**Pneumatic swivel head for machine-loading gantries**

**Who needs it, and why**

Builders of gantry loaders for lathes and grinders. Their gantry now makes two trips for each part: one to fetch it, one to bring the next blank. They want one head that carries two grippers and swaps them at the chuck. They supply grippers, valves and adapter plates, and service the head on site.

**What it must do**

- Swing 180° and bring either gripper to the same working place. The waiting gripper must not point back at the gantry.
- Half a turn in 1.2 s; 600 cycles an hour, there and back, at any pressure up to 8 bar.
- Carry 12 kg on each tool face, centre of mass up to 100 mm out, also with one side empty.
- Give 50 N m at 6 bar; withstand 8 bar.
- Hold a static pull of 9,000 N along the swivel axis.
- Trim each end position by 2.5° either way; repeat within 0.1°.
- Bring eight air channels and eight sensor signals to the grippers.

**What it fits**

- Gantry: four M8 on 110 × 120 mm, two 10 mm centring sleeves; from above or from the side.
- Gripper plates: four M10 on 120 × 120 mm, two 12 mm centring sleeves.
- Air: G1/8 ports; the machine's own 5/2 valve drives the swing.
- Electrics: 24 V DC, M12 A-coded connectors, 0.2 A a sensor.
- End positions read by the 4 mm round magnetic switches that customers stock.

**Limits**

- At rest, without grippers: 330 × 330 mm from the side, 220 mm wide, 23 kg.
- Coolant, oil and chips; IP67.

**Making**

- 300 a year, in monthly batches, by a precision machining shop.
- One dedicated tool at most, besides jigs.

## Design

**Two grippers, one working place**

The geometry comes first. Tool faces on opposite sides of a horizontal axis would swap in half a turn, but the waiting gripper would point back at the gantry. I set the two faces at right angles and put the swivel axis halfway between them, at 45°. Half a turn then exchanges them: one gripper points at the chuck, the other sideways. A second wedge carries the gantry's bolt pattern on its own two faces. With a flat drive between the wedges, the side view is a square of 268 mm with cut corners.

Now the loads. A tool face's middle lies 65 mm off the axis, so a mass 100 mm out lies 65 + 100/√2 = 135 mm off it. With one side empty, gravity asks 12 × 9.81 × sin 45° × 0.135 = 11 N m. Two loads have 2 × 12 × 0.135² = 0.44 kg m², about 0.5 with the head. Half a turn in 1.2 s, half speeding up and half slowing down, needs 4π/1.2² = 8.7 rad/s², or 4.4 N m. The swing takes about 15 N m, and the required 50 leaves a good reserve.

**A flat drive with a hole through its middle**

A vane drive could be compact: with a 60 mm hub and a vane 60 mm long, 61 N m needs about 131 mm across. But the vane's square corners can't be sealed with stock rings. A single rack piston needs a 74 mm bore, and its 2,580 N pushes the pinion sideways into its bearings. Two pistons on opposite sides of the pinion cancel that force during the swing, so I take two.

At 52 mm bore and 6 bar each gives 2,124 mm² × 0.6 = 1,274 N. A pinion of 24 teeth, module 2, has a pitch radius of 24 mm, so the pair gives 61.2 N m. I allow 11 N m for friction: piston seals 5, teeth and guide bands 4, rotary air seals 2. That leaves 50. A 50 mm bore gives 56.5 N m, and 45.5 after friction, which is too little. The stroke is π × 24 = 75.4 mm.

**Stopping half a turn**

At one end of its travel each piston meets a screwed stop that holds a hydraulic shock absorber. Over the last 14 mm the absorber takes both pistons' work, 2 × 1,274 × 0.014 = 36 J, and I allow 6 J for the moving head, 0.5 kg m² at 4.9 rad/s. At 8 bar that makes 54 J. With one side empty, gravity adds at most 11 N m × 0.58 rad = 6 J. I choose an absorber for 73 J and 45 kJ an hour. The stop's steel nose takes the piston 1 mm before the absorber bottoms, so a solid face sets the angle. The other piston keeps pushing the pinion the same way, which closes the backlash.

Braking is the worst case for the teeth. The absorber's mean force is up to 60 J / 14 mm = 4.3 kN. If all of it passed through one mesh, 18.8 mm wide at the rack's tip, the root would see 4,300 / (18.8 × 2 × 0.34) = 336 MPa. Pinion and pistons are therefore 42CrMo4 with induction-hardened teeth. Their fatigue under the peak force is still to be worked out.

**Housing and bearings**

The housing needs two long bores, two air galleries and four switch grooves, all parallel. Milling them from solid means drilling and boring 260 mm through; a casting risks pores between air passages and needs the same boring. An extruded profile brings them all, and 300 housings take only 78 m a year. The hollow-section die is the one dedicated tool besides the jigs. Hard-anodised 6061-T6 sleeves form the cylinder walls, so the profile's own bores needn't be honed.

The pinion runs in two angular contact bearings, 60 × 85 × 13 toward the head and 40 × 62 × 12 toward the base, back to back, with their middles 72 mm apart. Both outer rings stand on solid shoulders of the housing. A pull on the head goes through four M8 screws (9,000 / (4 × 36.6) = 61 MPa), the pinion, an M40 × 1 nut and the smaller bearing to a shoulder of 556 mm², at 16 MPa. A shim, ground at assembly from 2 mm to about 1.8, sets 0.02 mm of preload.

**Eight channels and eight signals through a turning joint**

Eight hoses looped across the joint would hang among chips and coolant. I use a rotary union instead: a hardened spindle on the pinion, eight ring channels round it and nine O-rings between and beside them. The rings have 1.7 mm of room for a 2 mm cord, 15 % of squeeze. The union's tower stands inside the base wedge, where there is room. From the spindle the air runs through the pinion and a socket block to four ports on each tool face.

Half a turn doesn't need a slip ring. Two six-core torsion cables run down the hollow pinion and twist 90° each way. Straight, with 170 mm between grommets, that would be 530° a metre, and the cable allows 360°. Wound as an open coil, 235 mm of cable fits and the coil itself takes about a third of the turn, which leaves about 260°. Eight M12 sockets sit on the socket block's sides, and three M12 plugs on the base. Each socket has a resettable 0.2 A fuse and each trunk a 1 A fuse, so one faulty sensor doesn't stop the rest; the fuses aren't in the model yet.

**The wedges**

Base and head are milled from sawn wedges of 6061-T6. Each keeps a web 90 mm wide, with rims that carry the bolt threads: 17.5 mm thick on the base, 11 on the head. The head also has stepped pockets underneath to cut inertia. Caps, stop covers and most round pieces are turned from bar. Bearings, absorbers, seals, connectors, throttles and the membrane breather are bought.

**Putting it together, and taking it apart**

Once the housing has its gallery plugs and breather, sleeves, stop covers and stops go in. The pistons follow from the other end, turned and set to depth by a mandrel. The pinion drops between the racks with its timing mark in line, then come shim, small bearing, nut and bearing plate. Domed caps shut the cylinders. Spindle, distributor and base go on top. Then the drive is turned over, so that every O-ring on the head side lies in an open pocket, for the socket block and the head. Connector block, cable cover and throttles come last. For service, once the gripper plates are off, the head comes off by four screws while the socket block and its wiring stay, and the caps open with an 8 mm hexagon key, after the hand vents on both throttles have emptied the cylinders.

**Check against the brief**

- 180°, same working place, waiting gripper aside: met.
- 1.2 s: torque suffices; the time, with throttles and absorbers set, is to be tested.
- 600 cycles an hour: met; 45 kJ / 60 J = 750 at 8 bar with one side empty.
- 12 kg a face: met on torque, 11 N m of 50 with one side empty. The bearings' load and life while braking have yet to be calculated.
- 50 N m: to be tested. The calculation gives 50 with nothing to spare, and the friction in it is an estimate that leaves out shaft seal and bearings. Unless the test shows less friction, the bore must grow.
- 8 bar: to be tested. The caps see 2.65 kN against about 3 kN of preload, which varies with friction; if one lifts, it must be tightened harder, up to the 46 N m that its hexagon bears. The stop covers take a mean force of up to 4.3 kN while braking, so they are tightened harder, to 80 N m with a pin spanner, for about 7 kN; the peak is to be asked of the absorber's maker.
- 9,000 N: screws (61 of 640 MPa in class 8.8), nut thread (9,000 / (π × 39 × 5 × 0.5) = 29 MPa, in steel) and shoulder (16 of 276 MPa) pass; the small bearing's static rating, the gantry screws and base rims under 9,000 N × 72 mm = 650 N m, and a pull test are open.
- Trim 2.5°: not shown yet. It takes 1.05 mm of stop travel. That leaves 0.35 mm between pistons and caps, of which play in the teeth can take 0.2. The tolerances of housing, pistons and caps must be summed against the rest; if they need more, the caps' spigots must be shortened. At 3° only 0.15 mm would be left, so a piston could touch its cap.
- Repeat within 0.1°: to be tested. It is 0.04 mm at the rack.
- Eight air channels, eight signals, bolt patterns, G1/8 and M12: met. So is 0.2 A a sensor: four take 0.8 A of a trunk connector's 1 A. On the base's side face the two throttles would stand 48 mm out, inside its bolt pattern, and a plain gantry plate wouldn't fit. Their ports therefore lie on the flanks of the base's web, where a throttle has 5.7 mm to the nearest rim.
- Switches: I estimate 3.6 mT at the weaker grooves, where a switch needs 2 to 3. To be tested.
- Size: met as drawn, 275 × 275 × 190 mm of 330 × 330 × 220 over throttles, centring sleeves, breather and switching pin.
- Mass: met, 20.6 kg of 23 by my sum of the pieces; the first unit goes on the scales.
- IP67: to be tested, and only with every plug and socket mated or capped.
- 300 a year: bar, plate, one extrusion die and drilling jigs suit it; not costed.

There is no brake, so if the air failed with one side empty, plain throttles would let the head swing. Both throttles therefore have a pilot-operated check valve, which shuts the air in the cylinders, and a hand vent to empty them before a cap is opened. The label on the housing must say so, but is still blank in the model. Each pilot port takes a 4 mm hose from a tee in the other throttle's supply; hoses and tees belong in the box, but the parts list lacks them. Against gravity's 11 N m the cylinders need 11 / 61.2 × 6 = 1.1 bar; how long the seals hold that is to be tested. Three weak spots stay open. The stops' lock nuts stand 2.5 mm past the plane of the lower tool face, about 118 mm from the middle of its bolt pattern, so long adapter plates must clear them; whether the buyer's can is to be asked. The M3 switching pin on the socket block bends at about 12 N, but it is a stock screw that is changed from outside; if chips bend it, it must be thicker. The trunk cables' life in twist is untested, and needs an endurance run before release.

design.py (build123d, millimetres) builds the pieces and their assembly, and ends with product, the parts list, where each made piece names the folder of its shop programs. Its other words: bodies: what moves as one, the first standing still; joins: how the copies of a body hold; joints: a tree, each at 0 in the pose drawn; flexible: thin and springy; stops: copies that meet at the end of a range; couples: gears, screws, belts and cables; followers: pushed along until they touch; cables: drawn only; order: each copy with the way it comes from, and how far; show: about six seconds of the product at work; stands: false if it is held, hung or bolted down; mounted: what a wall, door or bench holds; yearly: how many are made in a year; spec: the ratings, loads, sizes and flows of such a product; drives: what moves each axis; tools: tool points with their payload. Part 1 of 3:

FILE: design.py
"""Pneumatic swivel head, large frame: 180 degrees, eight air channels and eight sensor lines through the joint."""
from collections import namedtuple
from math import acos, cos, degrees, hypot, pi, radians, sin, sqrt, tan

from build123d import *

# The drive's frame: X along the housing toward the stops, Y to the rear, Z along the swivel axis toward the base.
TILT = 45
DRIVE_SHIFT = 2  # the housing's middle, from the middle of the square outline
ROOT2 = sqrt(2)
LEAD_IN = 0.5

# Threads: major diameter, pitch, tap drill
Thread = namedtuple("Thread", "d pitch core")
M2_5, M3, M4, M5 = Thread(2.5, 0.45, 2.05), Thread(3, 0.5, 2.5), Thread(4, 0.7, 3.3), Thread(5, 0.8, 4.2)
M6, M8, M10 = Thread(6, 1, 5), Thread(8, 1.25, 6.8), Thread(10, 1.5, 8.5)
G1_8 = Thread(9.728, 0.907, 8.8)  # ISO 228
M12_FINE = Thread(12, 1, 11)  # IEC 61076-2-101
DAMPER_THREAD, STOP_THREAD, CAP_THREAD = Thread(20, 1.5, 18.5), Thread(30, 1.5, 28.5), Thread(64, 1.5, 62.5)
NUT_THREAD = Thread(40, 1, 39)

# Rack and pinion: 2 x 1274 N x 24 mm = 61.2 N m at 6 bar. Piston seals take about 5, teeth and guide bands 4, the rotary seals 2, which leaves 50.
MODULE, TEETH, PRESSURE_ANGLE, BACKLASH, FACE_WIDTH = 2, 24, 20, 0.2, 24
BORE = 52
BORE_Y = 43
SWING = 180
PITCH_R = MODULE * TEETH / 2
TOOTH_PITCH = pi * MODULE
STROKE = radians(SWING) * PITCH_R

# Housing
HOUSING_L, HOUSING_H, HOUSING_REAR, HOUSING_FRONT = 260, 93, 85, 87
HOUSING_CORNER, HOUSING_EDGE = 1.5, 0.8
FLANK_R, FLANK_Y = 65, -23
SWITCH_SLOTS = [(-84.2, 12.2), (-81.8, 20.5)]  # 4 mm C-slots for magnetic switches: y, z
SWITCH_SLOT_D, SWITCH_SLOT_MOUTH = 4.4, 3.4
FLUTE_FIRST, FLUTE_STEP, FLUTES, FLUTE_W, FLUTE_DEPTH = 26.3, 7.7, 3, 4.2, 0.7
GALLERY_Y, GALLERY_Z = 75.5, 37
SERVICE_HOLES_Z = (16.5, -25.5)
LABEL_L, LABEL_W, LABEL_T, LABEL_RECESS, LABEL_PLAY = 44, 13, 0.8, 0.5, 0.4
CORE_BORE, SLEEVE_SEAT, SLEEVE_START = 54, 62, 27
MOUTH_D, MOUTH_DEPTH, CAP_THREAD_DEPTH = 65, 2.9, 11
AIR_RECESS, AIR_RECESS_RAMP = (63, 64, 110), 2  # diameter and ends: keeps the sleeve's seal off the air links
CROSS_X, CROSS_END_Y, REAR_LINK_Y, TONGUE_LINK_X = 105, -20, 71.5, -75  # air links between the chambers
WEB_POCKETS = [(57, 42, 18, 76), (-57, 42, 18, 76), (-106, 18, 18, 76), (-106, 18, 44, 18)]  # middle, length, width and depth
WEB_POCKET_R = 8.5
BASE_SCREWS = [(88, 11), (-88, -11), (88, -11), (-88, 11)]  # the first two pass through centring sleeves
CHAMBER_D = 56  # the pinion's chamber; it leaves a solid shoulder under the base bearing
TIMING_MARK, TIMING_MARKS_Y = (2, 0.5), (31, 50)  # dimples in flange and housing, in line when the pinion goes in
HOUSING_TOP = HOUSING_H / 2
HOUSING_END = HOUSING_L / 2

# Angular contact bearings, back to back: bore, outside, width. Both outer rings stand on shoulders of the housing.
# The nut clamps the small inner ring and the shim to the pinion's shoulder; the shim is ground at assembly for 0.02 of preload.
HEAD_BEARING, BASE_BEARING = (60, 85, 13), (40, 62, 12)  # 71912 and 71908
HEAD_BEARING_Z, BASE_BEARING_Z = -45.5, 27
ROOT_R, BEARING_EDGE = 0.6, 0.7  # the root of the pinion's flange, and the inner rings' edge that clears it
JOURNAL_FIT = 0.01  # k5; the seats in the housing are H7
CHAMBER_SEAL = (65, 1.5)
SHIM_D, SHIM_T = 50, 1.8  # DIN 988, as ground from a blank of 2
NUT_D, NUT_H, NUT_FACE, NUT_PCD, NUT_HOLE = 54, 6, (47, 2), 47, (3.5, 3)  # bevelled, so its face bears on the inner ring only
NUT_RELIEF = (38.4, 37.5, 39.5)  # diameter and ends of the thread's run-out

# Bearing plate, in the gap between housing and head
GAP = 8
PLATE_R, PLATE_T, TONGUE_L, TONGUE_W, TONGUE_CORNER = 60, 6, 95, 82, 4
PLATE_SPIGOT, PLATE_SPIGOT_D, PLATE_LIP_D = 0.9, 84.9, 72  # the spigot stops short of the bearing, so the plate seats on the housing
SHAFT_SEAL, PLATE_SEAL = (70, 78, 5), (88, 1.5)
PLATE_SCREWS = [(x, s * y) for x, y in ((37.5, 37.5), (-37.5, 37.5), (-83, 30)) for s in (1, -1)]

# Pinion and union spindle
PINION_FOOT, PINION_TOP, NECK_D, CABLE_BORE = -HOUSING_TOP - GAP, 45.5, 42.5, 14
NECK_ROOT_R, TEETH_END_R = 1.5, 0.6  # where the hardened neck meets the head journal, and the teeth below the racks' tips
VENT_D, VENT_Z = 3, 19  # lets what weeps past the top union seal out of the cable bore, toward the breather
CHANNEL_R, CHANNEL_D = 13, 4.2
CHANNEL_ANGLES = (20, 200, 60, 240, 120, 300, 160, 340)
SPINDLE_D, SPINDLE_L, SPINDLE_SPIGOT, SPINDLE_PORT_D = 35.9, 62.5, (17, 3), 3
FLANGE_DOWEL_Y, FLANGE_DOWEL = 26, (4, 10)
FLANGE_SCREW_Y = 19.5
JOURNAL_EDGE, SPIGOT_EDGE, SEAL_LEAD_IN, PORT_EDGE, TOOTH_LEAD_IN = 1, 0.3, 1.2, 0.4, 2
SPIGOT_FLOOR = PINION_TOP - SPINDLE_SPIGOT[1] - 0.5

# Rack pistons
PISTON_L, PISTON_D, PISTON_HEAD_D, PISTON_HEAD_L, PISTON_EDGE = 164, 46, BORE - 0.4, 15.5, 0.8
BAND_FROM_END, BAND_W, BAND_T, BAND_GROOVE_W, BAND_PLAY = 8.4, 5.6, 1.55, 5.7, 0.12
PISTON_SEAL, PISTON_SEAL_FROM_END, PISTON_GROOVE = (46.5, 3), 4.4, (46.7, 4)
RACK_GAPS, RACK_FLAT_L = 19, 124
PISTON_HOLLOW, PISTON_HOLLOW_Y, PISTON_RECESS, PISTON_RAMP = (32, 124), -3.5, (21, 34), 3.5
CORE_PLUG, CORE_PLUG_SEAT, CORE_PLUG_FIT = (34, 8, 1), 10, 0.08  # DIN 443 diameter, height and wall: keeps air and condensate out of the hollow
# A row of two magnets stands on the front piston's flank under each pair of switch slots, one north out and one south out, with the steel as yoke.
# Without the yoke's help they give 4.0 mT along the inner slots and 3.6 along the outer ones; a switch trips at 2 to 3.
MAGNET, MAGNET_Z, MAGNET_ANGLE, MAGNET_FLOOR = (10, 2.5), 8, 25, 22
RACK_LINE = BORE_Y - PITCH_R

# Cylinder sleeves
SLEEVE_L, SLEEVE_D, SLEEVE_WAIST, SLEEVE_LANDS = 94, 61.94, 56, (16, 6)
SLEEVE_RAMP, SLEEVE_MOUTH = 7, (BORE + 2, 2.4)
SLEEVE_SEAL, SLEEVE_SEAL_Z, SLEEVE_GROOVE_D = (58.5, 2), 8, 58.6
SLEEVE_NOTCH = (8, 1.5)
GROOVE_W = 2.7  # for a cord of 2

# Domed caps and stops. A stop turned by 300 degrees trims its end by 3 degrees.
# A cap is tightened to 35 N m on one drop of low-strength locker: 3.1 kN of preload against 2.7 kN of air at 8 bar. Its hexagon bears 46 N m.
# A stop cover is tightened to 80 N m with a pin spanner: 7.1 kN against a mean force of 4.3 kN while braking.
CAP_D, CAP_RIM, CAP_H, CAP_EDGE, CAP_KEY = 78, 3, 16, 1.5, 8
CAP_SPIGOT, CAP_NECK_D, CAP_SEAL, CAP_HOLLOW, CAP_KEY_DEPTH, CAP_KEY_PILOT = 8.9, 61.6, (61.5, 2), (50, -2), 12, 13.5
COVER_H, LOCK_NUT_H = 15, 7.5
COVER_RECESS, COVER_BORE, COVER_RELIEF = 4, 27, (30.5, 3.5, 6.5)
SPANNER_PCD, SPANNER_HOLE = 54, (6, 5)
STOP_L, STOP_FLATS, STOP_FLAT_L = 52, 27, 5.5
STOP_NOSE, STOP_SEAL, STOP_SEAL_Z, STOP_GROOVE_D, STOP_MOUTH = (26.92, 16), (23.5, 2), 9.5, 23.6, (20.5, 5)  # the seal clears the thread
# An absorber takes both pistons' work over 14 mm, and 6 J of the loaded head's: 42 J at 6 bar and 54 J at 8 bar, of its 73.
# Its 45 kJ an hour allow 1000 cycles, there and back, at 6 bar and 800 at 8 bar.
DAMPER_DEPTH, DAMPER_L, DAMPER_STROKE, DAMPER_RESERVE = 47, 76, 15, 1
STOP_FACE = STROKE / 2 + PISTON_L / 2

# Both wedges: the origin is the middle of the diagonal face, and Z points to the corner of the square.
WEDGE_W, WEDGE_END, WEDGE_ARC_R, WEDGE_EDGE = 140, 131, 300, 2
WEB_Y, POCKET_R = 45, 4.5
FIXING_Y = 60
Wedge = namedtuple("Wedge", "rise crown rim pocket_top notch_w notch_depth fixing fixing_middle fixing_pitch sleeve_d sleeve_seat")
BASE = Wedge(145, 141.3, 17.5, 114, 130.4, 18, M8, 102, 110, 10, 3)
HEAD = Wedge(133, 132.8, 11, 111.5, 109, 24, M10, 91.5, 120, 12, 3.7)
CENTRING_L, CENTRING_FIT, CENTRING_PLAY = 7, 0.02, 0.01  # n6 in the wedge's H7 seat, g6 where it stands out into the user's plate
CENTRE_HEIGHT = (HEAD.rise + HOUSING_TOP + GAP + DRIVE_SHIFT) / ROOT2 + CENTRING_L - HEAD.sleeve_seat

# Base
SLOT_W, SLOT_FLOOR = 51, 35
WINDOW, WINDOW_R = (-33, 44.5), 7
FEED_Y = 32.5
PORTS_S = (117, 95.8, 74.6, 45.5, 31)  # from the square's corner: four tool channels and the drive, in each row on the top face
PORT_DEPTH, PORT_OVERLAP = 38, 2  # M4 ports, since the core drill of an M3 doesn't reach the risers
# A wide riser slants up from each feed to the foot of its port, 12.5 diameters at most: x and y of the feed, and diameter
TOOL_FEEDS = [(-43, FEED_Y, 5.5), (-13, FEED_Y, 5.5), (13, FEED_Y, 5.5), (25, FEED_Y, 6.5)]
DRIVE_FEED = (93, 34, 11)
THROTTLE_AT = (22, 77.5)  # x and z of a throttle's port on the web's flank, over the drive's riser
FLOOR_PLUGS = [(-45, 24.5), (-15, 24.5)]  # x and z; none lies under the connector block
CABLE_HOLE = (31, 36)
BASE_SCREW_SEAT, BASE_SLEEVE = 24, (14, 8)
BASE_POCKET_X, BASE_POCKET_Y, BASE_POCKET_DEPTH, BASE_POCKET_R = (78, 104, 118), (22, 40), 18, 6.5  # round the screw bosses and the drive's feeds

# Air distributor: a plate in the base's notch, with a tower round the spindle
MANIFOLD_GAP = 0.1  # the plate is thinner than the notch, so the base seats on the housing
MANIFOLD_L, MANIFOLD_T, SIDE_PORT_Z, SIDE_PORT_DEPTH = 130, BASE.notch_depth - MANIFOLD_GAP, 10, 16
TOWER_D, TOWER_W, TOWER_H = 62, 49, 74
UNION_BORE, UNION_DEPTH, UNION_SPIGOT = 36.3, 68, (61.95, 56, 7.4)  # the spigot shuts in the base bearing
RING_FIRST, RING_PITCH, RING_GROOVE, ROTARY_GROOVE, ROTARY_SEAL = 6.5, 7, (42, 2.9), (39.3, 2.5), (35.5, 2)
RISER_R, PORT_OFFSET = 24.5, 2.3
MANIFOLD_SCREWS, MANIFOLD_SCREW_SEAT = [(x, y) for x in (56, -56) for y in (20, -20)], 11
RINGS = [RING_FIRST + k * RING_PITCH for k in range(len(CHANNEL_ANGLES))]
ROTARY_SEALS = [RING_FIRST + (k - 0.5) * RING_PITCH for k in range(len(RINGS) + 1)]
# For each ring channel: x and side of its port, and the angle of its riser in the tower
CHANNELS = [(-45, -1, 195), (45, -1, 345), (-15, -1, 225), (15, -1, 315), (-45, 1, 165), (45, 1, 15), (-15, 1, 135), (15, 1, 45)]

# Face seals: O-ring bore and cord. Each lies in a round pocket that grips it, in the face that looks up at assembly
SMALL_SEAL, LARGE_SEAL, FEED_SEAL, DRIVE_SEAL, SCREW_SEAL, BORE_SEAL = (4.5, 1), (6, 1.5), (8, 1.5), (16, 1.5), (9, 1), (15, 1)
POCKET_GRIP, POCKET_SQUEEZE = 0.1, 0.2
FACE_GROOVE = (2.2, 1.15)  # width and depth, for a cord of 1.5

# Cable cover in the slot, and the grommets that grip the two trunk cables
HOOD_T, HOOD_W, HOOD_BEND_R = 1.5, 50, 2
HOOD_LINE = [(-54, 35.75), (-37, 35.75), (-37, 73), (-17, 93), (46, 93), (46, 35.75), (63, 35.75)]
HOOD_SCREWS_X, HOOD_HOLE = (-46, 55), 4.5
GROMMET_D, GROMMET_WALL, GROMMET_LIP, GROMMET_RECESS = 12, 6, (13.6, 1), 14.5
TRUNK_D, TRUNK_OFFSET, LEAD_D = 2.8, 2.5, 1.2
COIL_R, COIL_PITCH, COIL_QUARTERS, COIL_TOP = 4.7, 27, 20, 94  # the trunks' open coil in the hollow pinion

# Connector block on the base: the origin is the middle of its long edge
BLOCK_AT, BLOCK_T = (27.5, 18.5), 18
BLOCK_OUTLINE = [(21.2, 0), (32.5, 11.3), (4.5, 39.3)]
BLOCK_R = 2.5
BLOCK_CAVITY, BLOCK_CAVITY_DEPTH, BLOCK_CAVITY_R = [(19, 3), (22.5, 6.5), (22.5, 16), (4, 35)], 10, 3.5  # the junction board lies on its roof
BLOCK_RELIEF, BLOCK_RELIEF_DEPTH = [(21, 3.2), (21, 16.5), (7, 16.5), (7, 32)], 11  # under the plugs and the board's tracks
BLOCK_SCREWS, BLOCK_SCREW_SEAT = [(26, 10.6), (-26, 10.6)], 11
# Two-piece M12 plugs: the round shell screws into the block and stops at any angle. The insert, which has the key and the pins,
# is soldered to the board and slides into the shell from behind on an O-ring.
SIGNAL_PLUGS, SUPPLY_PLUG = [(-14.1, 9.8), (14.1, 9.8)], (0, 25.3)
SIGNAL_PLUG_H, SIGNAL_SHELL_H, SUPPLY_PLUG_H, CONNECTOR_HEX, CONNECTOR_HEX_D, CONNECTOR_TAIL = 16, 13.5, 18, 16, 17.5, 7
SHELL_BORE, INSERT_D, INSERT_MOUTH, INSERT_FLOOR, INSERT_COLLAR = 9.6, 9.4, 8.3, 9, (11, 0.9)
INSERT_SEAL, INSERT_SEAL_Z, INSERT_GROOVE_W = (8, 1), -3, 1.4
# IEC 61076-2-101, A-coded: on a plug's face the key lies between pins 1 and 2, and the numbers run anticlockwise. Pin circle radius, and angles from the key
KEY_ANGLE, SUPPLY_CODING, SIGNAL_CODING = 270, (2.5, (-45, 45, 135, 225)), (2.75, (-33, 33, 78, 135, 180, 225, 282))
SUPPLY_PIN_D, SIGNAL_PIN_D, PIN_L, PIN_PLAY = 1, 0.8, 24, 0.2  # IEC 61076-2-101 pins of a 4-pole and an 8-pole plug, and their play in a hole
KEY_R, KEYWAY_R, SOCKET_NOSE_D = 0.6, 0.7, 8.2  # IEC 61076-2-101: a socket's nose enters a plug's mouth, and its keyway takes the key
SUPPLY_PIN_HOLE, SIGNAL_PIN_HOLE = SUPPLY_PIN_D + PIN_PLAY, SIGNAL_PIN_D + PIN_PLAY
GASKET_T, GASKET_ROOM, REBATE_DEPTH, REBATE_RIM = 1, 0.3, 0.8, 0.8  # the rim seats on the base and sets the squeeze
BOARD_T, JUNCTION_SCREWS, TRUNK_PLUGS = 1.6, [(12.8, 19.6), (-12.8, 19.6)], [(3, 18.7), (3, 13.3)]

# Head
TOOL_PORT_S, TOOL_PORT_D, TOOL_PORTS_Y = 77.3, 4, (8, 22.3)
HEAD_SCREW_XY, HEAD_COUNTERBORE, HEAD_CENTRE_HOLE = 14.5, 18.5, 12
HEAD_SCREW_SEAT, HEAD_CLEARANCE, CENTRE_HOLE_FLOOR = 61.4, 8.4, 40
HEAD_RISER_X, HEAD_RISERS_Y, HEAD_RISER_D = 32, (6, 22.3), 6
HEAD_DOWEL_X, HEAD_DOWEL = 42, (5, 12)
HEAD_POCKET_FROM, HEAD_POCKET_W, HEAD_POCKET_R = 58, 78, 8.5  # these keep the inertia down
HEAD_POCKET_STEPS = [(116, 10), (102, 23), (82, 42)]  # outer end and depth
HEAD_SCREWS = [(x * HEAD_SCREW_XY, y * HEAD_SCREW_XY) for x in (1, -1) for y in (1, -1)]

# Socket block, between pinion and head, in the head's frame
SOCKET_BLOCK, SOCKET_BLOCK_T, SOCKET_BLOCK_R = 100, HEAD.notch_depth, 1
SOCKETS_X, SOCKET_Z, SOCKET_H, SOCKET_D = (-40, -20, 20, 40), 13.7, 10, 13
AIR_LAYER_Z, SIDE_DRILLING_X = 4, 7
CAM_AT, CAM_L, CAM_STANDS = (-27, 3), 50, 44  # a stock screw that bends at about 12 N and is changed from outside
WIRE_ROOF, WIRE_WAY_W, TROUGH_Y, TROUGH_L, TROUGH_R = 7.5, 16, (28, 41), 91.2, 3.5
POST_X, POST_W, POST_Z = 30, 7, 19.5
FRAME_SEAL = (95.2, 86, 5, 1.5)  # length, width, corner and cord
SENSOR_BOARD, BOARD_HOLE, SIDE_HEADER_Y = (90, 12), 2.7, -2
TROUGH_MIDDLE = sum(TROUGH_Y) / 2

# Fittings
PLUG_HEAD, PLUG_L, PLUG_KEY = (13.5, 3), 6.5, 5
SEALING_RING = (10, 13.4, 0.8)  # under each G1/8 plug and throttle
BREATHER_HEX, BREATHER_H, BREATHER_BORE, BREATHER_MEMBRANE = 14, 8, 5, (3, 0.3)  # on the housing's rear face
THROTTLE_H, THROTTLE_OUTLET_Z, THROTTLE_OUTLET_L, HOSE_D = 48, 11.5, 25, 8
PILOT_PORT_Z, PILOT_PORT_L, PILOT_HOSE_D = 30, 16, 4  # high enough to pass over the base's rims

STANDING = (Align.CENTER, Align.CENTER, Align.MIN)
HANGING = (Align.CENTER, Align.CENTER, Align.MAX)
UP, DOWN = (0, 0, 1), (0, 0, -1)

# ---------------------------------------------------------------- holes and shared sketches

# kind: "drill", "flat" (flat bottom), "ream" or "deep" (drilled in a jig); lead: the chamfer at its mouth
Drilling = namedtuple("Drilling", "at along d depth kind thread tapped lead", defaults=("drill", None, 0, 0))
BORED_FROM, REAM_STOCK, REAM_ROOM = 8, 0.2, 0.7  # smaller seats are reamed, in a pilot hole that goes deeper
JIG_POINT = 118  # a twist drill's point, which cuts into the drilling that it meets


def tapped(at, along, thread, length, depth=None, lead=0, kind="drill"):
    return Drilling(at, along, thread.core, depth or length + 3 * thread.pitch, kind, thread, length, lead)


def beyond(at, along, distance):
    return tuple(Vector(at) + Vector(along) * distance)


def pocket_depth(seal):
    return (1 - POCKET_SQUEEZE) * seal[1]


def seal_pocket(at, along, seal, gap=0):
    """Where the two faces stand a gap apart, the pocket is that much shallower."""
    return Drilling(at, along, round(seal[0] + 2 * seal[1] - POCKET_GRIP, 1), pocket_depth(seal) - gap, "flat")


def drill(holes):
    """Cuts a table of holes into the part that is being built."""
    for hole in holes:
        widest = hole.thread.d if hole.thread else hole.d
        edge = [(0, 0), (widest / 2 + hole.lead, 0)] + [(widest / 2, hole.lead)] * bool(hole.lead)
        if hole.thread:
            edge += [(widest / 2, hole.tapped), (hole.d / 2, hole.tapped)]
        edge.append((hole.d / 2, hole.depth))
        if hole.kind == "ream" and hole.d < BORED_FROM:
            edge += [((hole.d - REAM_STOCK) / 2, hole.depth + z) for z in (0, REAM_ROOM)]
        edge.append((0, edge[-1][1] + (hole.d / 2 / tan(radians(JIG_POINT / 2)) if hole.kind == "deep" else 0)))
        cutter = Solid.revolve(Face(Wire.make_polygon([(r, 0, z) for r, z in edge])), 360, Axis.Z)
        add(Plane(hole.at, z_dir=hole.along) * Rot(0, 0, 17) * cutter, mode=Mode.SUBTRACT, clean=False)


def turned(profile):
    """The half section of a turned piece, from (diameter, z) corners."""
    with BuildSketch(Plane.XZ) as section:
        with BuildLine():
            Polyline([(d / 2, z) for d, z in profile], close=True)
        make_face()
    return section.sketch


def groove(outer_d, floor_d, middle, width):
    return turned([(floor_d, middle - width / 2), (outer_d, middle - width / 2), (outer_d, middle + width / 2), (floor_d, middle + width / 2)])


def face_groove(seal, z):
    width, depth = FACE_GROOVE
    return groove(sum(seal) + width, sum(seal) - width, z - depth / 2, depth)


def rounded(corners, radius):
    with BuildSketch() as outline:
        with BuildLine():
            Polyline(corners, close=True)
        make_face()
        fillet(outline.vertices(), radius)
    return outline.sketch


def both_sides(half):
    return half + [(-x, y) for x, y in reversed(half)]


def hexagon(across_flats, turn=0):
    with BuildSketch() as outline:
        RegularPolygon(across_flats / 2, 6, major_radius=False, rotation=turn)
    return outline.sketch


def polar(radius, angle):
    return radius * cos(radians(angle)), radius * sin(radians(angle))


CHANNEL_XY = [polar(CHANNEL_R, a) for a in CHANNEL_ANGLES]

# ---------------------------------------------------------------- housing


def housing_envelope(stock=0):
    with BuildSketch() as outline:
        with Locations((FLANK_Y, 0)):
            Circle(FLANK_R)
            Rectangle(HOUSING_REAR - FLANK_Y, 2 * FLANK_R, align=(Align.MIN, Align.CENTER))
        with Locations((-HOUSING_FRONT, 0)):
            Rectangle(HOUSING_FRONT + HOUSING_REAR, HOUSING_H + 2 * stock, align=(Align.MIN, Align.CENTER), mode=Mode.INTERSECT)
        fillet(outline.vertices().group_by(Axis.X)[-1], HOUSING_CORNER)
    return outline.sketch


def housing_profile(stock=0):
    """The extrusion: two cylinder bores, two air galleries, four switch slots and six flutes."""
    with BuildSketch() as profile:
        add(housing_envelope(stock))
        with Locations([(y, side * z) for y, z in SWITCH_SLOTS for side in (1, -1)]):
            Circle(SWITCH_SLOT_D / 2, mode=Mode.SUBTRACT)
            Rectangle(2 * SWITCH_SLOT_D, SWITCH_SLOT_MOUTH, align=(Align.MAX, Align.CENTER), mode=Mode.SUBTRACT)
        for side in (1, -1):
            with Locations((FLANK_Y, 0)):
                with PolarLocations(FLANK_R, FLUTES, 180 + side * FLUTE_FIRST, side * FLUTES * FLUTE_STEP):
                    RectangleRounded(2 * FLUTE_DEPTH, FLUTE_W, 0.4, mode=Mode.SUBTRACT)
        with Locations((BORE_Y, 0), (-BORE_Y, 0)):
            Circle(CORE_BORE / 2, mode=Mode.SUBTRACT)
        with Locations((GALLERY_Y, GALLERY_Z), (GALLERY_Y, -GALLERY_Z)):
            Circle(G1_8.core / 2, mode=Mode.SUBTRACT)
    return profile.sketch


# The front feed reaches the front bore's lower chamber and, over the upper gallery, the rear bore's upper one.
# The rear feed reaches the other two over the lower gallery.
GALLERY_PLUGS = [((end * HOUSING_END, GALLERY_Y, z), (-end, 0, 0)) for end in (-1, 1) for z in (GALLERY_Z, -GALLERY_Z)]
CROSS_PLUGS = [((CROSS_X, HOUSING_REAR, GALLERY_Z), (0, -1, 0)), ((TONGUE_LINK_X, HOUSING_REAR, -GALLERY_Z), (0, -1, 0))]
REAR_LINKS = [((-CROSS_X, REAR_LINK_Y, HOUSING_TOP), DOWN), ((CROSS_X, REAR_LINK_Y, -HOUSING_TOP), UP)]
FRONT_LINK = ((CROSS_X, CROSS_END_Y, HOUSING_TOP), DOWN)
TONGUE_LINK = ((TONGUE_LINK_X, CROSS_END_Y, -HOUSING_TOP), UP)
HOUSING_FEEDS = [((DRIVE_FEED[0], side * DRIVE_FEED[1], HOUSING_TOP), DOWN) for side in (-1, 1)]
# What weeps past the piston and union seals leaves the gear chamber between the rear sleeves, so the shaft seal sees no pressure.
BREATHER = ((0, HOUSING_REAR, 0), (0, -1, 0))


def housing_holes():
    return [
        *[tapped(at, way, G1_8, 8, lead=LEAD_IN) for at, way in GALLERY_PLUGS],
        *[tapped((end * HOUSING_END, 0, z), (-end, 0, 0), M6, 9, lead=LEAD_IN) for end in (-1, 1) for z in SERVICE_HOLES_Z],
        *[tapped(at, way, G1_8, HOUSING_REAR - GALLERY_Y, HOUSING_REAR - CROSS_END_Y, LEAD_IN, "flat") for at, way in CROSS_PLUGS],
        *[tapped(at, way, M8, 7, 42) for at, way in REAR_LINKS],
        tapped(*FRONT_LINK, M6, 6.5, 36),
        Drilling(*TONGUE_LINK, 5, 36),
        *[Drilling(at, way, 5, 24) for at, way in HOUSING_FEEDS],
        *[seal_pocket(at, way, DRIVE_SEAL) for at, way in HOUSING_FEEDS],
        seal_pocket(*TONGUE_LINK, LARGE_SEAL),
        tapped(*BREATHER, G1_8, 8, HOUSING_REAR - BORE_Y - CORE_BORE / 2 + 1, LEAD_IN),
        Drilling((0, TIMING_MARKS_Y[1], -HOUSING_TOP), UP, *TIMING_MARK),
        *[tapped((x, y, HOUSING_TOP), DOWN, M10, 23.5, 27, LEAD_IN) for x, y in BASE_SCREWS],
        *[Drilling((x, y, HOUSING_TOP), DOWN, BASE_SLEEVE[0], BASE_SLEEVE[1] / 2, "ream", lead=LEAD_IN) for x, y in BASE_SCREWS[:2]],
        *[tapped((x, y, HOUSING_TOP), DOWN, M6, 15.5, lead=LEAD_IN) for x, y in MANIFOLD_SCREWS],
        *[tapped((x, y, -HOUSING_TOP), UP, M5, 9.5, lead=LEAD_IN) for x, y in PLATE_SCREWS],
    ]


def pocket_outline(middle, length, width, radius):
    with BuildSketch() as outline:
        with Locations((middle, 0)):
            RectangleRounded(length, width, radius)
    return outline.sketch


def label_outline(play=0):
    with BuildSketch() as outline:
        SlotOverall(LABEL_L + play, LABEL_W + play)
    return outline.sketch


HEAD_SEAT_Z = HEAD_BEARING_Z + HEAD_BEARING[2]
HEAD_SEAT_D, BASE_SEAT_D = HEAD_BEARING[1], BASE_BEARING[1]
SEAT_RELIEF = (78, 1)  # clears the inner ring
CYLINDER_PROFILE = [(MOUTH_D + 2 * LEAD_IN, HOUSING_END), (MOUTH_D, HOUSING_END - LEAD_IN), (MOUTH_D, HOUSING_END - MOUTH_DEPTH),
                    (CAP_THREAD.d, HOUSING_END - MOUTH_DEPTH), (CAP_THREAD.d, HOUSING_END - CAP_THREAD_DEPTH),
                    (SLEEVE_SEAT, HOUSING_END - CAP_THREAD_DEPTH - 1), (SLEEVE_SEAT, SLEEVE_START)]
RECESS_PROFILE = [(SLEEVE_SEAT, AIR_RECESS[2] + AIR_RECESS_RAMP), (AIR_RECESS[0], AIR_RECESS[2]), (AIR_RECESS[0], AIR_RECESS[1]), (SLEEVE_SEAT, AIR_RECESS[1] - AIR_RECESS_RAMP)]
CYLINDER_ENDS = [Pos(0, y, 0) * Rot(0, 90 * end, 0) for end in (-1, 1) for y in (-BORE_Y, BORE_Y)]


def make_housing():
    with BuildPart() as blank:
        extrude(Plane.YZ * housing_envelope(), amount=HOUSING_END, both=True)
        chamfer([e for f in blank.faces().filter_by(Axis.X) for e in f.edges()], HOUSING_EDGE)
    with BuildPart() as cylinder:
        revolve(turned([(0, HOUSING_END), *CYLINDER_PROFILE[:-1], *RECESS_PROFILE, CYLINDER_PROFILE[-1], (0, SLEEVE_START)]), Axis.Z)
    with BuildPart() as housing:
        extrude(Plane.YZ * housing_profile(), amount=HOUSING_END, both=True)
        add(blank.part, mode=Mode.INTERSECT)
        with Locations(CYLINDER_ENDS):
            add(cylinder.part, mode=Mode.SUBTRACT)
        # The pinion's chamber between the two bearing seats
        revolve(turned([(0, -HOUSING_TOP), (HEAD_SEAT_D + 2 * LEAD_IN, -HOUSING_TOP), (HEAD_SEAT_D, LEAD_IN - HOUSING_TOP),
                        (HEAD_SEAT_D, HEAD_SEAT_Z), (SEAT_RELIEF[0], HEAD_SEAT_Z), (SEAT_RELIEF[0], HEAD_SEAT_Z + SEAT_RELIEF[1]),
                        (CHAMBER_D, HEAD_SEAT_Z + SEAT_RELIEF[1]), (CHAMBER_D, BASE_BEARING_Z), (BASE_SEAT_D, BASE_BEARING_Z),
                        (BASE_SEAT_D, HOUSING_TOP - LEAD_IN), (BASE_SEAT_D + 2 * LEAD_IN, HOUSING_TOP), (0, HOUSING_TOP)]), Axis.Z, mode=Mode.SUBTRACT)
        revolve(face_groove(CHAMBER_SEAL, HOUSING_TOP), Axis.Z, mode=Mode.SUBTRACT)
        for *size, depth in WEB_POCKETS:
            extrude(Plane.XY.offset(HOUSING_TOP) * pocket_outline(*size, WEB_POCKET_R), amount=-depth, mode=Mode.SUBTRACT)
        extrude(Plane.XZ.offset(HOUSING_FRONT) * label_outline(LABEL_PLAY), amount=-LABEL_RECESS, mode=Mode.SUBTRACT)
        drill(housing_holes())
    return housing.part


def make_label():
    with BuildPart() as label:
        extrude(label_outline(), amount=LABEL_T)
    return label.part


def plate_outline():
    with BuildSketch() as outline:
        Rectangle(TONGUE_L, TONGUE_W, align=(Align.MAX, Align.CENTER))
        chamfer(outline.vertices().group_by(Axis.X)[0], TONGUE_CORNER)
        Circle(PLATE_R)
        fillet([v for v in outline.vertices() if -PLATE_R < v.X < 0], 8)
    return outline.sketch


COUNTERSINK = 3.0  # ISO 10642 M5: a cone of 11.5 over a hole of 5.5
SHAFT_SEAL_Z = PLATE_SPIGOT - SHAFT_SEAL[2] - 0.5


def plate_holes():
    return [Drilling((x, y, -PLATE_T), UP, 5.5, PLATE_T + 0.5, lead=COUNTERSINK) for x, y in PLATE_SCREWS]


def make_bearing_plate():
    """Covers the head bearing and holds the shaft seal; its tongue shuts the lower air link."""
    with BuildPart() as plate:
        extrude(plate_outline(), amount=-PLATE_T)
        Cylinder(PLATE_SPIGOT_D / 2, PLATE_SPIGOT, align=STANDING)
        revolve(turned([(0, PLATE_SPIGOT), (SHAFT_SEAL[1] + 2 * LEAD_IN, PLATE_SPIGOT), (SHAFT_SEAL[1], PLATE_SPIGOT - LEAD_IN),
                        (SHAFT_SEAL[1], SHAFT_SEAL_Z), (PLATE_LIP_D, SHAFT_SEAL_Z), (PLATE_LIP_D, -PLATE_T), (0, -PLATE_T)]), Axis.Z, mode=Mode.SUBTRACT)
        revolve(face_groove(PLATE_SEAL, 0), Axis.Z, mode=Mode.SUBTRACT)
        drill(plate_holes())
    return plate.part

# ---------------------------------------------------------------- pinion and spindle


def pinion_teeth():
    base_r, root_r, tip_r = PITCH_R * cos(radians(PRESSURE_ANGLE)), PITCH_R - 1.25 * MODULE, PITCH_R + MODULE

    def half_angle(r):
        def involute(radius):
            return tan(acos(base_r / radius)) - acos(base_r / radius)
        return degrees((TOOTH_PITCH / 2 - BACKLASH) / (2 * PITCH_R) + involute(PITCH_R) - involute(r))

    flank = [(r, half_angle(r)) for r in (base_r + (tip_r - base_r) * k / 5 for k in range(6))]
    root, blend = (root_r, flank[0][1] + 1.8), (root_r + 0.3, flank[0][1] + 0.4)
    with BuildSketch() as wheel:
        with BuildLine():
            for tooth in range(TEETH):
                middle = 360 * tooth / TEETH
                for side in (1, -1):
                    Spline([polar(r, middle + side * a) for r, a in flank])
                    ThreePointArc([polar(r, middle + side * a) for r, a in (flank[0], blend, root)])
                ThreePointArc([polar(tip_r, middle + side * flank[-1][1]) for side in (-1, 0, 1)])
                ThreePointArc([polar(root_r, middle + a) for a in (root[1], 180 / TEETH, 360 / TEETH - root[1])])
        make_face()
    return wheel.sketch


SHIM_Z, NUT_Z = BASE_BEARING_Z - SHIM_T, BASE_BEARING_Z + BASE_BEARING[2]
HEAD_JOURNAL, BASE_JOURNAL = HEAD_BEARING[0] + JOURNAL_FIT, BASE_BEARING[0] + JOURNAL_FIT
TIP_D, TEETH_END = 2 * (PITCH_R + MODULE), FACE_WIDTH / 2
THREAD_START = [(NUT_THREAD.d - 1.5 * NUT_THREAD.pitch, PINION_TOP), (NUT_THREAD.d, PINION_TOP - 0.75 * NUT_THREAD.pitch)]
FLANGE_D = SHAFT_SEAL[0]
SPINDLE_SEAT = [(SPINDLE_SPIGOT[0] + 2 * SPIGOT_EDGE, PINION_TOP), (SPINDLE_SPIGOT[0], PINION_TOP - SPIGOT_EDGE), (SPINDLE_SPIGOT[0], SPIGOT_FLOOR)]
SPINDLE_SCREWS = [(0, CHANNEL_R), (0, -CHANNEL_R)]
FLANGE_SCREWS = [(0, FLANGE_SCREW_Y), (0, -FLANGE_SCREW_Y)]


def pinion_holes():
    length = PINION_TOP - PINION_FOOT
    return [
        *[Drilling((x, y, z), way, CHANNEL_D, length / 2) for x, y in CHANNEL_XY for z, way in ((PINION_FOOT, UP), (PINION_TOP, DOWN))],
        *[seal_pocket((x, y, PINION_TOP), DOWN, SMALL_SEAL) for x, y in CHANNEL_XY],
        *[seal_pocket((x, y, PINION_FOOT), UP, SMALL_SEAL) for x, y in (*CHANNEL_XY, *FLANGE_SCREWS)],
        seal_pocket((0, 0, PINION_FOOT), UP, BORE_SEAL),
        Drilling((0, NECK_D / 2, VENT_Z), (0, -1, 0), VENT_D, (NECK_D - CABLE_BORE) / 2 + 1, "deep"),
        *[tapped((x, y, PINION_FOOT), UP, M4, 10) for x, y in FLANGE_SCREWS],
        Drilling((0, TIMING_MARKS_Y[0], PINION_FOOT), UP, *TIMING_MARK),
        *[tapped((x, y, PINION_TOP), DOWN, M5, 9) for x, y in SPINDLE_SCREWS],
        *[tapped((x, y, PINION_FOOT), UP, M8, 14, lead=LEAD_IN) for x, y in HEAD_SCREWS],
        *[Drilling((0, y, PINION_FOOT), UP, FLANGE_DOWEL[0], FLANGE_DOWEL[1] / 2, "ream", lead=0.3) for y in (FLANGE_DOWEL_Y, -FLANGE_DOWEL_Y)],
    ]


def make_pinion():
    relief_d, relief_from, relief_to = NUT_RELIEF
    outside = [(0, PINION_FOOT), (FLANGE_D - 2 * JOURNAL_EDGE, PINION_FOOT), (FLANGE_D, PINION_FOOT + JOURNAL_EDGE), (FLANGE_D, HEAD_BEARING_Z),
               (HEAD_JOURNAL, HEAD_BEARING_Z), (HEAD_JOURNAL, HEAD_SEAT_Z - JOURNAL_EDGE), (HEAD_JOURNAL - 2 * JOURNAL_EDGE, HEAD_SEAT_Z),
               (NECK_D, HEAD_SEAT_Z), (NECK_D, SHIM_Z), (BASE_JOURNAL, SHIM_Z), (BASE_JOURNAL, relief_from), (relief_d, relief_from),
               (relief_d, relief_to), (NUT_THREAD.d, relief_to), *THREAD_START[::-1], (0, PINION_TOP)]
    with BuildPart() as pinion:
        extrude(pinion_teeth(), amount=TEETH_END + TEETH_END_R, both=True)
        with BuildSketch(Plane.XZ):
            with Locations((NECK_D / 2, FACE_WIDTH), (NECK_D / 2, -FACE_WIDTH)):
                RectangleRounded(PITCH_R, FACE_WIDTH, TEETH_END_R, align=(Align.MIN, Align.CENTER))
        revolve(axis=Axis.Z, mode=Mode.SUBTRACT)
        # The teeth are chamfered at the end that slides between the racks
        revolve(turned([(TIP_D - 2 * TOOTH_LEAD_IN - 2, TEETH_END + 1), (TIP_D + 2, TEETH_END + 1), (TIP_D + 2, TEETH_END - TOOTH_LEAD_IN - 1)]), Axis.Z, mode=Mode.SUBTRACT)
        with BuildSketch(Plane.XZ) as shaft:
            Polygon([(d / 2, z) for d, z in outside], align=None)
            fillet(shaft.vertices().sort_by_distance((HEAD_JOURNAL / 2, HEAD_BEARING_Z, 0))[0], ROOT_R)
            fillet(shaft.vertices().sort_by_distance((NECK_D / 2, HEAD_SEAT_Z, 0))[0], NECK_ROOT_R)
        revolve(axis=Axis.Z)
        revolve(turned([(0, PINION_TOP), *SPINDLE_SEAT, (CABLE_BORE, SPIGOT_FLOOR), (CABLE_BORE, PINION_FOOT), (0, PINION_FOOT)]), Axis.Z, mode=Mode.SUBTRACT)
        drill(pinion_holes())
    return pinion.part


NUT_OUTSIDE = [(NUT_FACE[0], 0), (NUT_D, NUT_FACE[1]), (NUT_D, NUT_H - LEAD_IN), (NUT_D - 2 * LEAD_IN, NUT_H)]


def nut_holes():
    return [Drilling((*polar(NUT_PCD / 2, 90 * k), NUT_H), DOWN, *NUT_HOLE) for k in range(4)]


def make_bearing_nut():
    """Holds the bearings' preload and carries the hanging head; it takes a pin spanner from above."""
    with BuildPart() as nut:
        revolve(turned([(NUT_THREAD.d, 0), *NUT_OUTSIDE, (NUT_THREAD.d, NUT_H)]), Axis.Z)
        drill(nut_holes())
    return nut.part


SPINDLE_RINGS = [z + HOUSING_TOP - PINION_TOP for z in RINGS]
SPINDLE_PILOT = SPINDLE_SPIGOT[0] - 0.05


def spindle_holes():
    holes = [Drilling((x, y, SPINDLE_L), DOWN, 5.3, SPINDLE_L + 0.5) for x, y in SPINDLE_SCREWS]
    for angle, ring in zip(CHANNEL_ANGLES, SPINDLE_RINGS):
        holes.append(Drilling((*polar(CHANNEL_R, angle), 0), UP, CHANNEL_D, ring + 2, "deep"))
        holes.append(Drilling((*polar(SPINDLE_D / 2, angle), ring), (*polar(-1, angle), 0), SPINDLE_PORT_D, SPINDLE_D / 2 - CHANNEL_R, "deep", lead=PORT_EDGE))
    return holes


def make_spindle():
    """The turning half of the air union: one drilling and one port for each ring channel, countersunk to spare the seals."""
    with BuildPart() as spindle:
        revolve(turned([(CABLE_BORE, -SPINDLE_SPIGOT[1]), (SPINDLE_PILOT - 2 * SPIGOT_EDGE, -SPINDLE_SPIGOT[1]),
                        (SPINDLE_PILOT, SPIGOT_EDGE - SPINDLE_SPIGOT[1]), (SPINDLE_PILOT, 0), (SPINDLE_D, 0), (SPINDLE_D, SPINDLE_L - SEAL_LEAD_IN),
                        (SPINDLE_D - SEAL_LEAD_IN, SPINDLE_L), (CABLE_BORE, SPINDLE_L)]), Axis.Z)
        drill(spindle_holes())
    return spindle.part

# ---------------------------------------------------------------- pistons, sleeves, caps and stops


PISTON_END = PISTON_L / 2
BAND_Z = PISTON_END - BAND_FROM_END - BAND_W / 2
BAND_FLOOR_D = BORE - 2 * BAND_T - BAND_PLAY
PISTON_SEAL_Z = PISTON_END - PISTON_SEAL_FROM_END
HOLLOW_MOUTH = ((0, PISTON_HOLLOW_Y, -PISTON_END), UP)
MAGNET_SEATS = [((*polar(PISTON_D / 2, 270 + row * MAGNET_ANGLE), z), (*polar(-1, 270 + row * MAGNET_ANGLE), 0)) for row in (1, -1) for z in (MAGNET_Z, -MAGNET_Z)]
MAGNET_SEAT_DEPTH = PISTON_D / 2 - MAGNET_FLOOR


def piston_holes():
    return [
        Drilling(*HOLLOW_MOUTH, *PISTON_HOLLOW, "flat"),
        Drilling(*HOLLOW_MOUTH, CORE_PLUG[0], CORE_PLUG_SEAT, "ream", lead=LEAD_IN),
        Drilling((0, 0, PISTON_END), DOWN, *PISTON_RECESS, "flat"),
        *[Drilling(*seat, MAGNET[0] + 0.1, MAGNET_SEAT_DEPTH, "flat") for seat in MAGNET_SEATS],
    ]


PISTON_HALF = [(PISTON_HEAD_D - 2 * PISTON_EDGE, PISTON_END), (PISTON_HEAD_D, PISTON_END - PISTON_EDGE), (PISTON_HEAD_D, PISTON_END - PISTON_HEAD_L),
               (PISTON_D, PISTON_END - PISTON_HEAD_L - PISTON_RAMP)]
PISTON_PROFILE = PISTON_HALF + [(d, -z) for d, z in reversed(PISTON_HALF)]


def make_piston():
    slope = tan(radians(PRESSURE_ANGLE))
    with BuildPart() as piston:
        revolve(turned([(0, PISTON_END), *PISTON_PROFILE, (0, -PISTON_END)]), Axis.Z)
        for end in (1, -1):
            revolve(groove(BORE, BAND_FLOOR_D, end * BAND_Z, BAND_GROOVE_W), Axis.Z, mode=Mode.SUBTRACT)
            revolve(groove(BORE, PISTON_GROOVE[0], end * PISTON_SEAL_Z, PISTON_GROOVE[1]), Axis.Z, mode=Mode.SUBTRACT)
        with Locations((0, RACK_LINE + MODULE, 0)):
            Box(BORE, BORE, RACK_FLAT_L, align=(Align.CENTER, Align.MIN, Align.CENTER), mode=Mode.SUBTRACT)
        gap = [(RACK_LINE + rise, side * (TOOTH_PITCH / 4 + rise * slope)) for rise, side in ((-1.25 * MODULE, -1), (2 * MODULE, -1), (2 * MODULE, 1), (-1.25 * MODULE, 1))]
        with BuildSketch(Plane.YZ):
            with GridLocations(0, TOOTH_PITCH, 1, RACK_GAPS):
                add(rounded(gap, 0.25 * MODULE))
        extrude(amount=BORE / 2, both=True, mode=Mode.SUBTRACT)
        drill(piston_holes())
    return piston.part


SLEEVE_OUTSIDE = [(SLEEVE_D - 1, 0), (SLEEVE_D, LEAD_IN), (SLEEVE_D, SLEEVE_LANDS[0]), (SLEEVE_WAIST, SLEEVE_LANDS[0] + SLEEVE_RAMP),
                  (SLEEVE_WAIST, SLEEVE_L - SLEEVE_LANDS[1] - SLEEVE_RAMP), (SLEEVE_D, SLEEVE_L - SLEEVE_LANDS[1]), (SLEEVE_D, SLEEVE_L)]
SLEEVE_INSIDE = [(SLEEVE_MOUTH[0], 0), (BORE, SLEEVE_MOUTH[1]), (BORE, SLEEVE_L - SLEEVE_MOUTH[1]), (SLEEVE_MOUTH[0], SLEEVE_L)]
SLEEVE_FLAT_R, SLEEVE_FLAT_L = SLEEVE_WAIST / 2 + 0.5, SLEEVE_LANDS[1] + SLEEVE_RAMP


def make_sleeve():
    """The cylinder wall, honed, with a lead-in for the piston at each end. Air runs round its waist, past four flats and in through four notches."""
    with BuildPart() as sleeve:
        revolve(turned(SLEEVE_OUTSIDE + SLEEVE_INSIDE[::-1]), Axis.Z)
        revolve(groove(SLEEVE_SEAT, SLEEVE_GROOVE_D, SLEEVE_SEAL_Z, GROOVE_W), Axis.Z, mode=Mode.SUBTRACT)
        with Locations((0, 0, SLEEVE_L)):
            with PolarLocations(SLEEVE_FLAT_R, 4):
                Box(SLEEVE_LANDS[1], BORE, SLEEVE_FLAT_L, align=(Align.MIN, Align.CENTER, Align.MAX), mode=Mode.SUBTRACT)
                Box(10, *SLEEVE_NOTCH, align=HANGING, mode=Mode.SUBTRACT)
    return sleeve.part


CAP_NECK_L = MOUTH_DEPTH
SPIGOT_PROFILE = [(CAP_THREAD.d - 2, -CAP_SPIGOT), (CAP_THREAD.d, 1 - CAP_SPIGOT), (CAP_THREAD.d, -CAP_NECK_L), (CAP_NECK_D, -CAP_NECK_L), (CAP_NECK_D, 0)]
DOME_R = ((CAP_D / 2) ** 2 + (CAP_H - CAP_RIM) ** 2) / (2 * (CAP_H - CAP_RIM))


def dome_section():
    with BuildSketch() as section:
        with Locations((0, CAP_H - DOME_R)):
            Circle(DOME_R)
        Rectangle(CAP_D / 2, 2 * CAP_H, align=(Align.MIN, Align.MIN), mode=Mode.INTERSECT)
        fillet(section.vertices().group_by(Axis.X)[-1].sort_by(Axis.Y)[-1], CAP_EDGE)
    return section.sketch


def make_cap():
    with BuildPart() as cap:
        revolve(Plane.XZ * dome_section(), Axis.Z)
        revolve(turned([(0, -CAP_SPIGOT), *SPIGOT_PROFILE, (0, 0)]), Axis.Z)
        drill([Drilling((0, 0, -CAP_SPIGOT), UP, CAP_HOLLOW[0], CAP_SPIGOT + CAP_HOLLOW[1], "flat"),
               Drilling((0, 0, CAP_H), DOWN, CAP_KEY, CAP_KEY_PILOT)])
        extrude(Plane.XY.offset(CAP_H) * hexagon(CAP_KEY), amount=-CAP_KEY_DEPTH, mode=Mode.SUBTRACT)
    return cap.part


def spanner_holes(top):
    return [Drilling((*polar(SPANNER_PCD / 2, 45 + 90 * k), top), DOWN, *SPANNER_HOLE) for k in range(4)]


COVER_LEAD_IN = [(COVER_BORE + 2 * LEAD_IN, COVER_RELIEF[1]), (COVER_BORE, COVER_RELIEF[1] - 2 * LEAD_IN)]


def make_stop_cover():
    relief_d, relief_from, relief_to = COVER_RELIEF
    with BuildPart() as cover:
        revolve(turned([*SPIGOT_PROFILE, (CAP_D, 0), (CAP_D, COVER_H - LEAD_IN), (CAP_D - 2 * LEAD_IN, COVER_H),
                        (STOP_THREAD.d + 2 * LEAD_IN, COVER_H), (STOP_THREAD.d, COVER_H - LEAD_IN), (STOP_THREAD.d, relief_to), (relief_d, relief_to),
                        (relief_d, relief_from), *COVER_LEAD_IN, (COVER_BORE, COVER_RECESS - CAP_SPIGOT),
                        (CAP_HOLLOW[0], COVER_RECESS - CAP_SPIGOT), (CAP_HOLLOW[0], -CAP_SPIGOT)]), Axis.Z)
        drill(spanner_holes(COVER_H))
    return cover.part


def make_lock_nut():
    with BuildPart() as nut:
        Cylinder(CAP_D / 2, LOCK_NUT_H, align=STANDING)
        Hole(STOP_THREAD.d / 2)
        chamfer(nut.edges().filter_by(GeomType.CIRCLE), LEAD_IN)
        drill(spanner_holes(LOCK_NUT_H))
    return nut.part


STOP_PROFILE = [(STOP_NOSE[0] - 1, 0), (STOP_NOSE[0], LEAD_IN), STOP_NOSE, (STOP_THREAD.d, STOP_NOSE[1] + 1),
                (STOP_THREAD.d, STOP_L - 1), (STOP_THREAD.d - 2, STOP_L)]
DAMPER_SEAT = tapped((0, 0, 0), UP, DAMPER_THREAD, DAMPER_DEPTH - 3, DAMPER_DEPTH, kind="flat")


def make_stop():
    """Carries the shock absorber; its nose takes the piston before the absorber bottoms."""
    with BuildPart() as stop:
        revolve(turned([(0, 0), *STOP_PROFILE, (0, STOP_L)]), Axis.Z)
        revolve(groove(STOP_THREAD.d, STOP_GROOVE_D, STOP_SEAL_Z, GROOVE_W), Axis.Z, mode=Mode.SUBTRACT)
        with Locations((0, 0, STOP_L)):
            with PolarLocations(STOP_FLATS / 2, 2, 90):
                Box(STOP_FLATS, STOP_FLATS, STOP_FLAT_L, align=(Align.MIN, Align.CENTER, Align.MAX), mode=Mode.SUBTRACT)
        drill([DAMPER_SEAT, Drilling((0, 0, 0), UP, *STOP_MOUTH, "flat")])
    return stop.part

# ---------------------------------------------------------------- base and head


def on_face(wedge, side, s, y):
    """A place on the outer face toward side * X, s from the square's corner, and the way into that face."""
    return (side * s / ROOT2, y, wedge.rise - s / ROOT2), (-side / ROOT2, 0, -1 / ROOT2)


def wedge_plan():
    with BuildSketch() as plan:
        Rectangle(2 * WEDGE_ARC_R, WEDGE_W)
        for end in (1, -1):
            with Locations((end * (WEDGE_END - WEDGE_ARC_R), 0)):
                Circle(WEDGE_ARC_R, mode=Mode.INTERSECT)
    return plan.sketch


def side_pocket(wedge, overrun=20):
    tip = wedge.rise - wedge.rim * ROOT2
    return rounded(both_sides([(tip + overrun, -overrun), (tip - wedge.pocket_top, wedge.pocket_top)]), POCKET_R)


def sleeve_seats(wedge):
    return [on_face(wedge, side, wedge.fixing_middle, y) for side in (-1, 1) for y in (-FIXING_Y, FIXING_Y)]


def fixing_holes(wedge):
    """On each outer face: four threads through the rims, and two H7 seats for centring sleeves."""
    places = [on_face(wedge, side, wedge.fixing_middle + k * wedge.fixing_pitch / 2, y) for side in (-1, 1) for k in (-1, 1) for y in (-FIXING_Y, FIXING_Y)]
    through = wedge.rim + 2 * wedge.fixing.pitch
    return [*[tapped(at, way, wedge.fixing, through, through + 0.5, LEAD_IN * (wedge is BASE)) for at, way in places],
            *[Drilling(at, way, wedge.sleeve_d, wedge.sleeve_seat, "ream", lead=0.3) for at, way in sleeve_seats(wedge)]]


def wedge_body(wedge):
    with BuildPart() as body:
        with BuildSketch(Plane.XZ):
            Polygon((-wedge.rise, 0), (wedge.rise, 0), (0, wedge.rise), align=None)
        extrude(amount=WEDGE_W / 2, both=True)
        extrude(wedge_plan(), amount=wedge.rise, mode=Mode.INTERSECT)
        with BuildSketch(Plane.YZ):
            with Locations((0, wedge.crown - WEDGE_ARC_R)):
                Circle(WEDGE_ARC_R)
        extrude(amount=wedge.rise, both=True, mode=Mode.INTERSECT)
        chamfer(body.edges().filter_by(Axis.X).group_by(Axis.Z)[0], WEDGE_EDGE)
        for side in (1, -1):
            extrude(Plane.XZ.offset(side * WEB_Y) * side_pocket(wedge), amount=WEDGE_W, dir=(0, -side, 0), mode=Mode.SUBTRACT)
        Box(wedge.notch_w, WEDGE_W, wedge.notch_depth, align=STANDING, mode=Mode.SUBTRACT)
    return body.part


TOP_PORTS = [on_face(BASE, -1, s, side * FEED_Y) for s in PORTS_S for side in (-1, 1)]
RISERS = [((x, side * y, z), d) for feeds, z in ((TOOL_FEEDS, BASE.notch_depth), ([DRIVE_FEED], 0)) for x, y, d in feeds for side in (-1, 1)]
FLOOR_PORTS = [((x, side * WEB_Y, z), (0, -side, 0)) for x, z in FLOOR_PLUGS for side in (-1, 1)]
THROTTLE_PORTS = [((THROTTLE_AT[0], side * WEB_Y, THROTTLE_AT[1]), (0, -side, 0)) for side in (-1, 1)]
FRONT_FLOOR, WEB_T = (0, 1, 0), WEB_Y - SLOT_W / 2
CABLE_MOUTH = (CABLE_HOLE[0], -WEB_Y, CABLE_HOLE[1]), FRONT_FLOOR


def riser(feed, d, port):
    """From the feed to the foot of the port. It starts outside the face, where the drill first meets the slope."""
    x, _, z = beyond(*port, PORT_DEPTH - PORT_OVERLAP)
    run, rise = x - feed[0], z - feed[2]
    length, early = hypot(run, rise), d / 2 * abs(run / rise)
    along = (run / length, 0, rise / length)
    return Drilling(beyond(feed, along, -early), along, d, round(early + length), "deep")


def base_holes():
    holes = fixing_holes(BASE)
    holes += [riser(feed, d, port) for (feed, d), port in zip(RISERS, TOP_PORTS)]
    holes += [tapped(*port, M4, 6, PORT_DEPTH, kind="deep") for port in TOP_PORTS]
    holes += [tapped(*port, M4, 5.5, WEB_Y - FEED_Y + 0.5, kind="flat") for port in FLOOR_PORTS]
    holes += [tapped(*port, G1_8, 8, lead=LEAD_IN) for port in THROTTLE_PORTS]
    return holes + [
        *[Drilling((x, y, 0), UP, 11, SLOT_FLOOR + 0.5) for x, y in BASE_SCREWS],
        *[Drilling((x, y, SLOT_FLOOR), DOWN, 18, SLOT_FLOOR - BASE_SCREW_SEAT, "flat") for x, y in BASE_SCREWS],
        *[Drilling((x, y, 0), UP, BASE_SLEEVE[0], BASE_SLEEVE[1] / 2 + 0.3, "ream", lead=LEAD_IN) for x, y in BASE_SCREWS[:2]],
        *[tapped((x, 0, SLOT_FLOOR), DOWN, M4, 8.5, kind="deep") for x in HOOD_SCREWS_X],
        *[tapped((BLOCK_AT[0] + x, -WEB_Y, BLOCK_AT[1] + z), FRONT_FLOOR, M3, 6) for x, z in BLOCK_SCREWS],
        Drilling(*CABLE_MOUTH, GROMMET_RECESS, WEB_T - GROMMET_WALL, "flat", lead=LEAD_IN),
        Drilling(*CABLE_MOUTH, GROMMET_D, WEB_T + 0.5),
    ]


def base_window():
    return pocket_outline(sum(WINDOW) / 2, WINDOW[1] - WINDOW[0], SLOT_W, WINDOW_R)


def base_pocket(end):
    (near, boss, far), (inner, outer) = BASE_POCKET_X, BASE_POCKET_Y
    half = [(far, outer), (boss, outer)] if end > 0 else [(far, outer), (near, outer), (near, inner), (boss, inner)]
    return rounded([(end * x, y) for x, y in half + [(x, -y) for x, y in reversed(half)]], BASE_POCKET_R)


def make_base():
    with BuildPart() as base:
        add(wedge_body(BASE))
        with Locations((0, 0, SLOT_FLOOR)):
            Box(2 * BASE.rise, SLOT_W, BASE.rise, align=STANDING, mode=Mode.SUBTRACT)
        extrude(base_window(), amount=SLOT_FLOOR, mode=Mode.SUBTRACT)
        for end in (1, -1):
            extrude(base_pocket(end), amount=BASE_POCKET_DEPTH, dir=UP, mode=Mode.SUBTRACT)
        drill(base_holes())
    return base.part


HEAD_RISERS = [(side * HEAD_RISER_X, half * y) for side in (-1, 1) for half in (-1, 1) for y in HEAD_RISERS_Y]
TOOL_PORTS = [on_face(HEAD, side, TOOL_PORT_S, half * y) for side in (-1, 1) for half in (-1, 1) for y in TOOL_PORTS_Y]


def head_holes():
    floor = HEAD.notch_depth
    meeting_z = HEAD.rise + HEAD_RISER_X - TOOL_PORT_S * ROOT2
    return [
        *fixing_holes(HEAD),
        *[Drilling(at, way, TOOL_PORT_D, TOOL_PORT_S - HEAD_RISER_X * ROOT2 + 1, "flat") for at, way in TOOL_PORTS],
        *[Drilling((x, y, floor), UP, HEAD_RISER_D, meeting_z + 3 - floor) for x, y in HEAD_RISERS],
        *[Drilling((x, y, floor), UP, HEAD_CLEARANCE, HEAD_SCREW_SEAT + 0.5 - floor) for x, y in HEAD_SCREWS],
        *[Drilling((x, y, HEAD.rise), DOWN, HEAD_COUNTERBORE, HEAD.rise - HEAD_SCREW_SEAT, "flat") for x, y in HEAD_SCREWS],
        Drilling((0, 0, HEAD.rise), DOWN, HEAD_CENTRE_HOLE, HEAD.rise - CENTRE_HOLE_FLOOR, "flat"),
        *[Drilling((x, 0, floor), UP, HEAD_DOWEL[0] + 0.02, HEAD_DOWEL[1] / 2 + 0.5, "ream", lead=0.3) for x in (HEAD_DOWEL_X, -HEAD_DOWEL_X)],
    ]


def head_pocket(end, reach):
    return pocket_outline(end * (HEAD_POCKET_FROM + reach) / 2, reach - HEAD_POCKET_FROM, HEAD_POCKET_W, HEAD_POCKET_R)
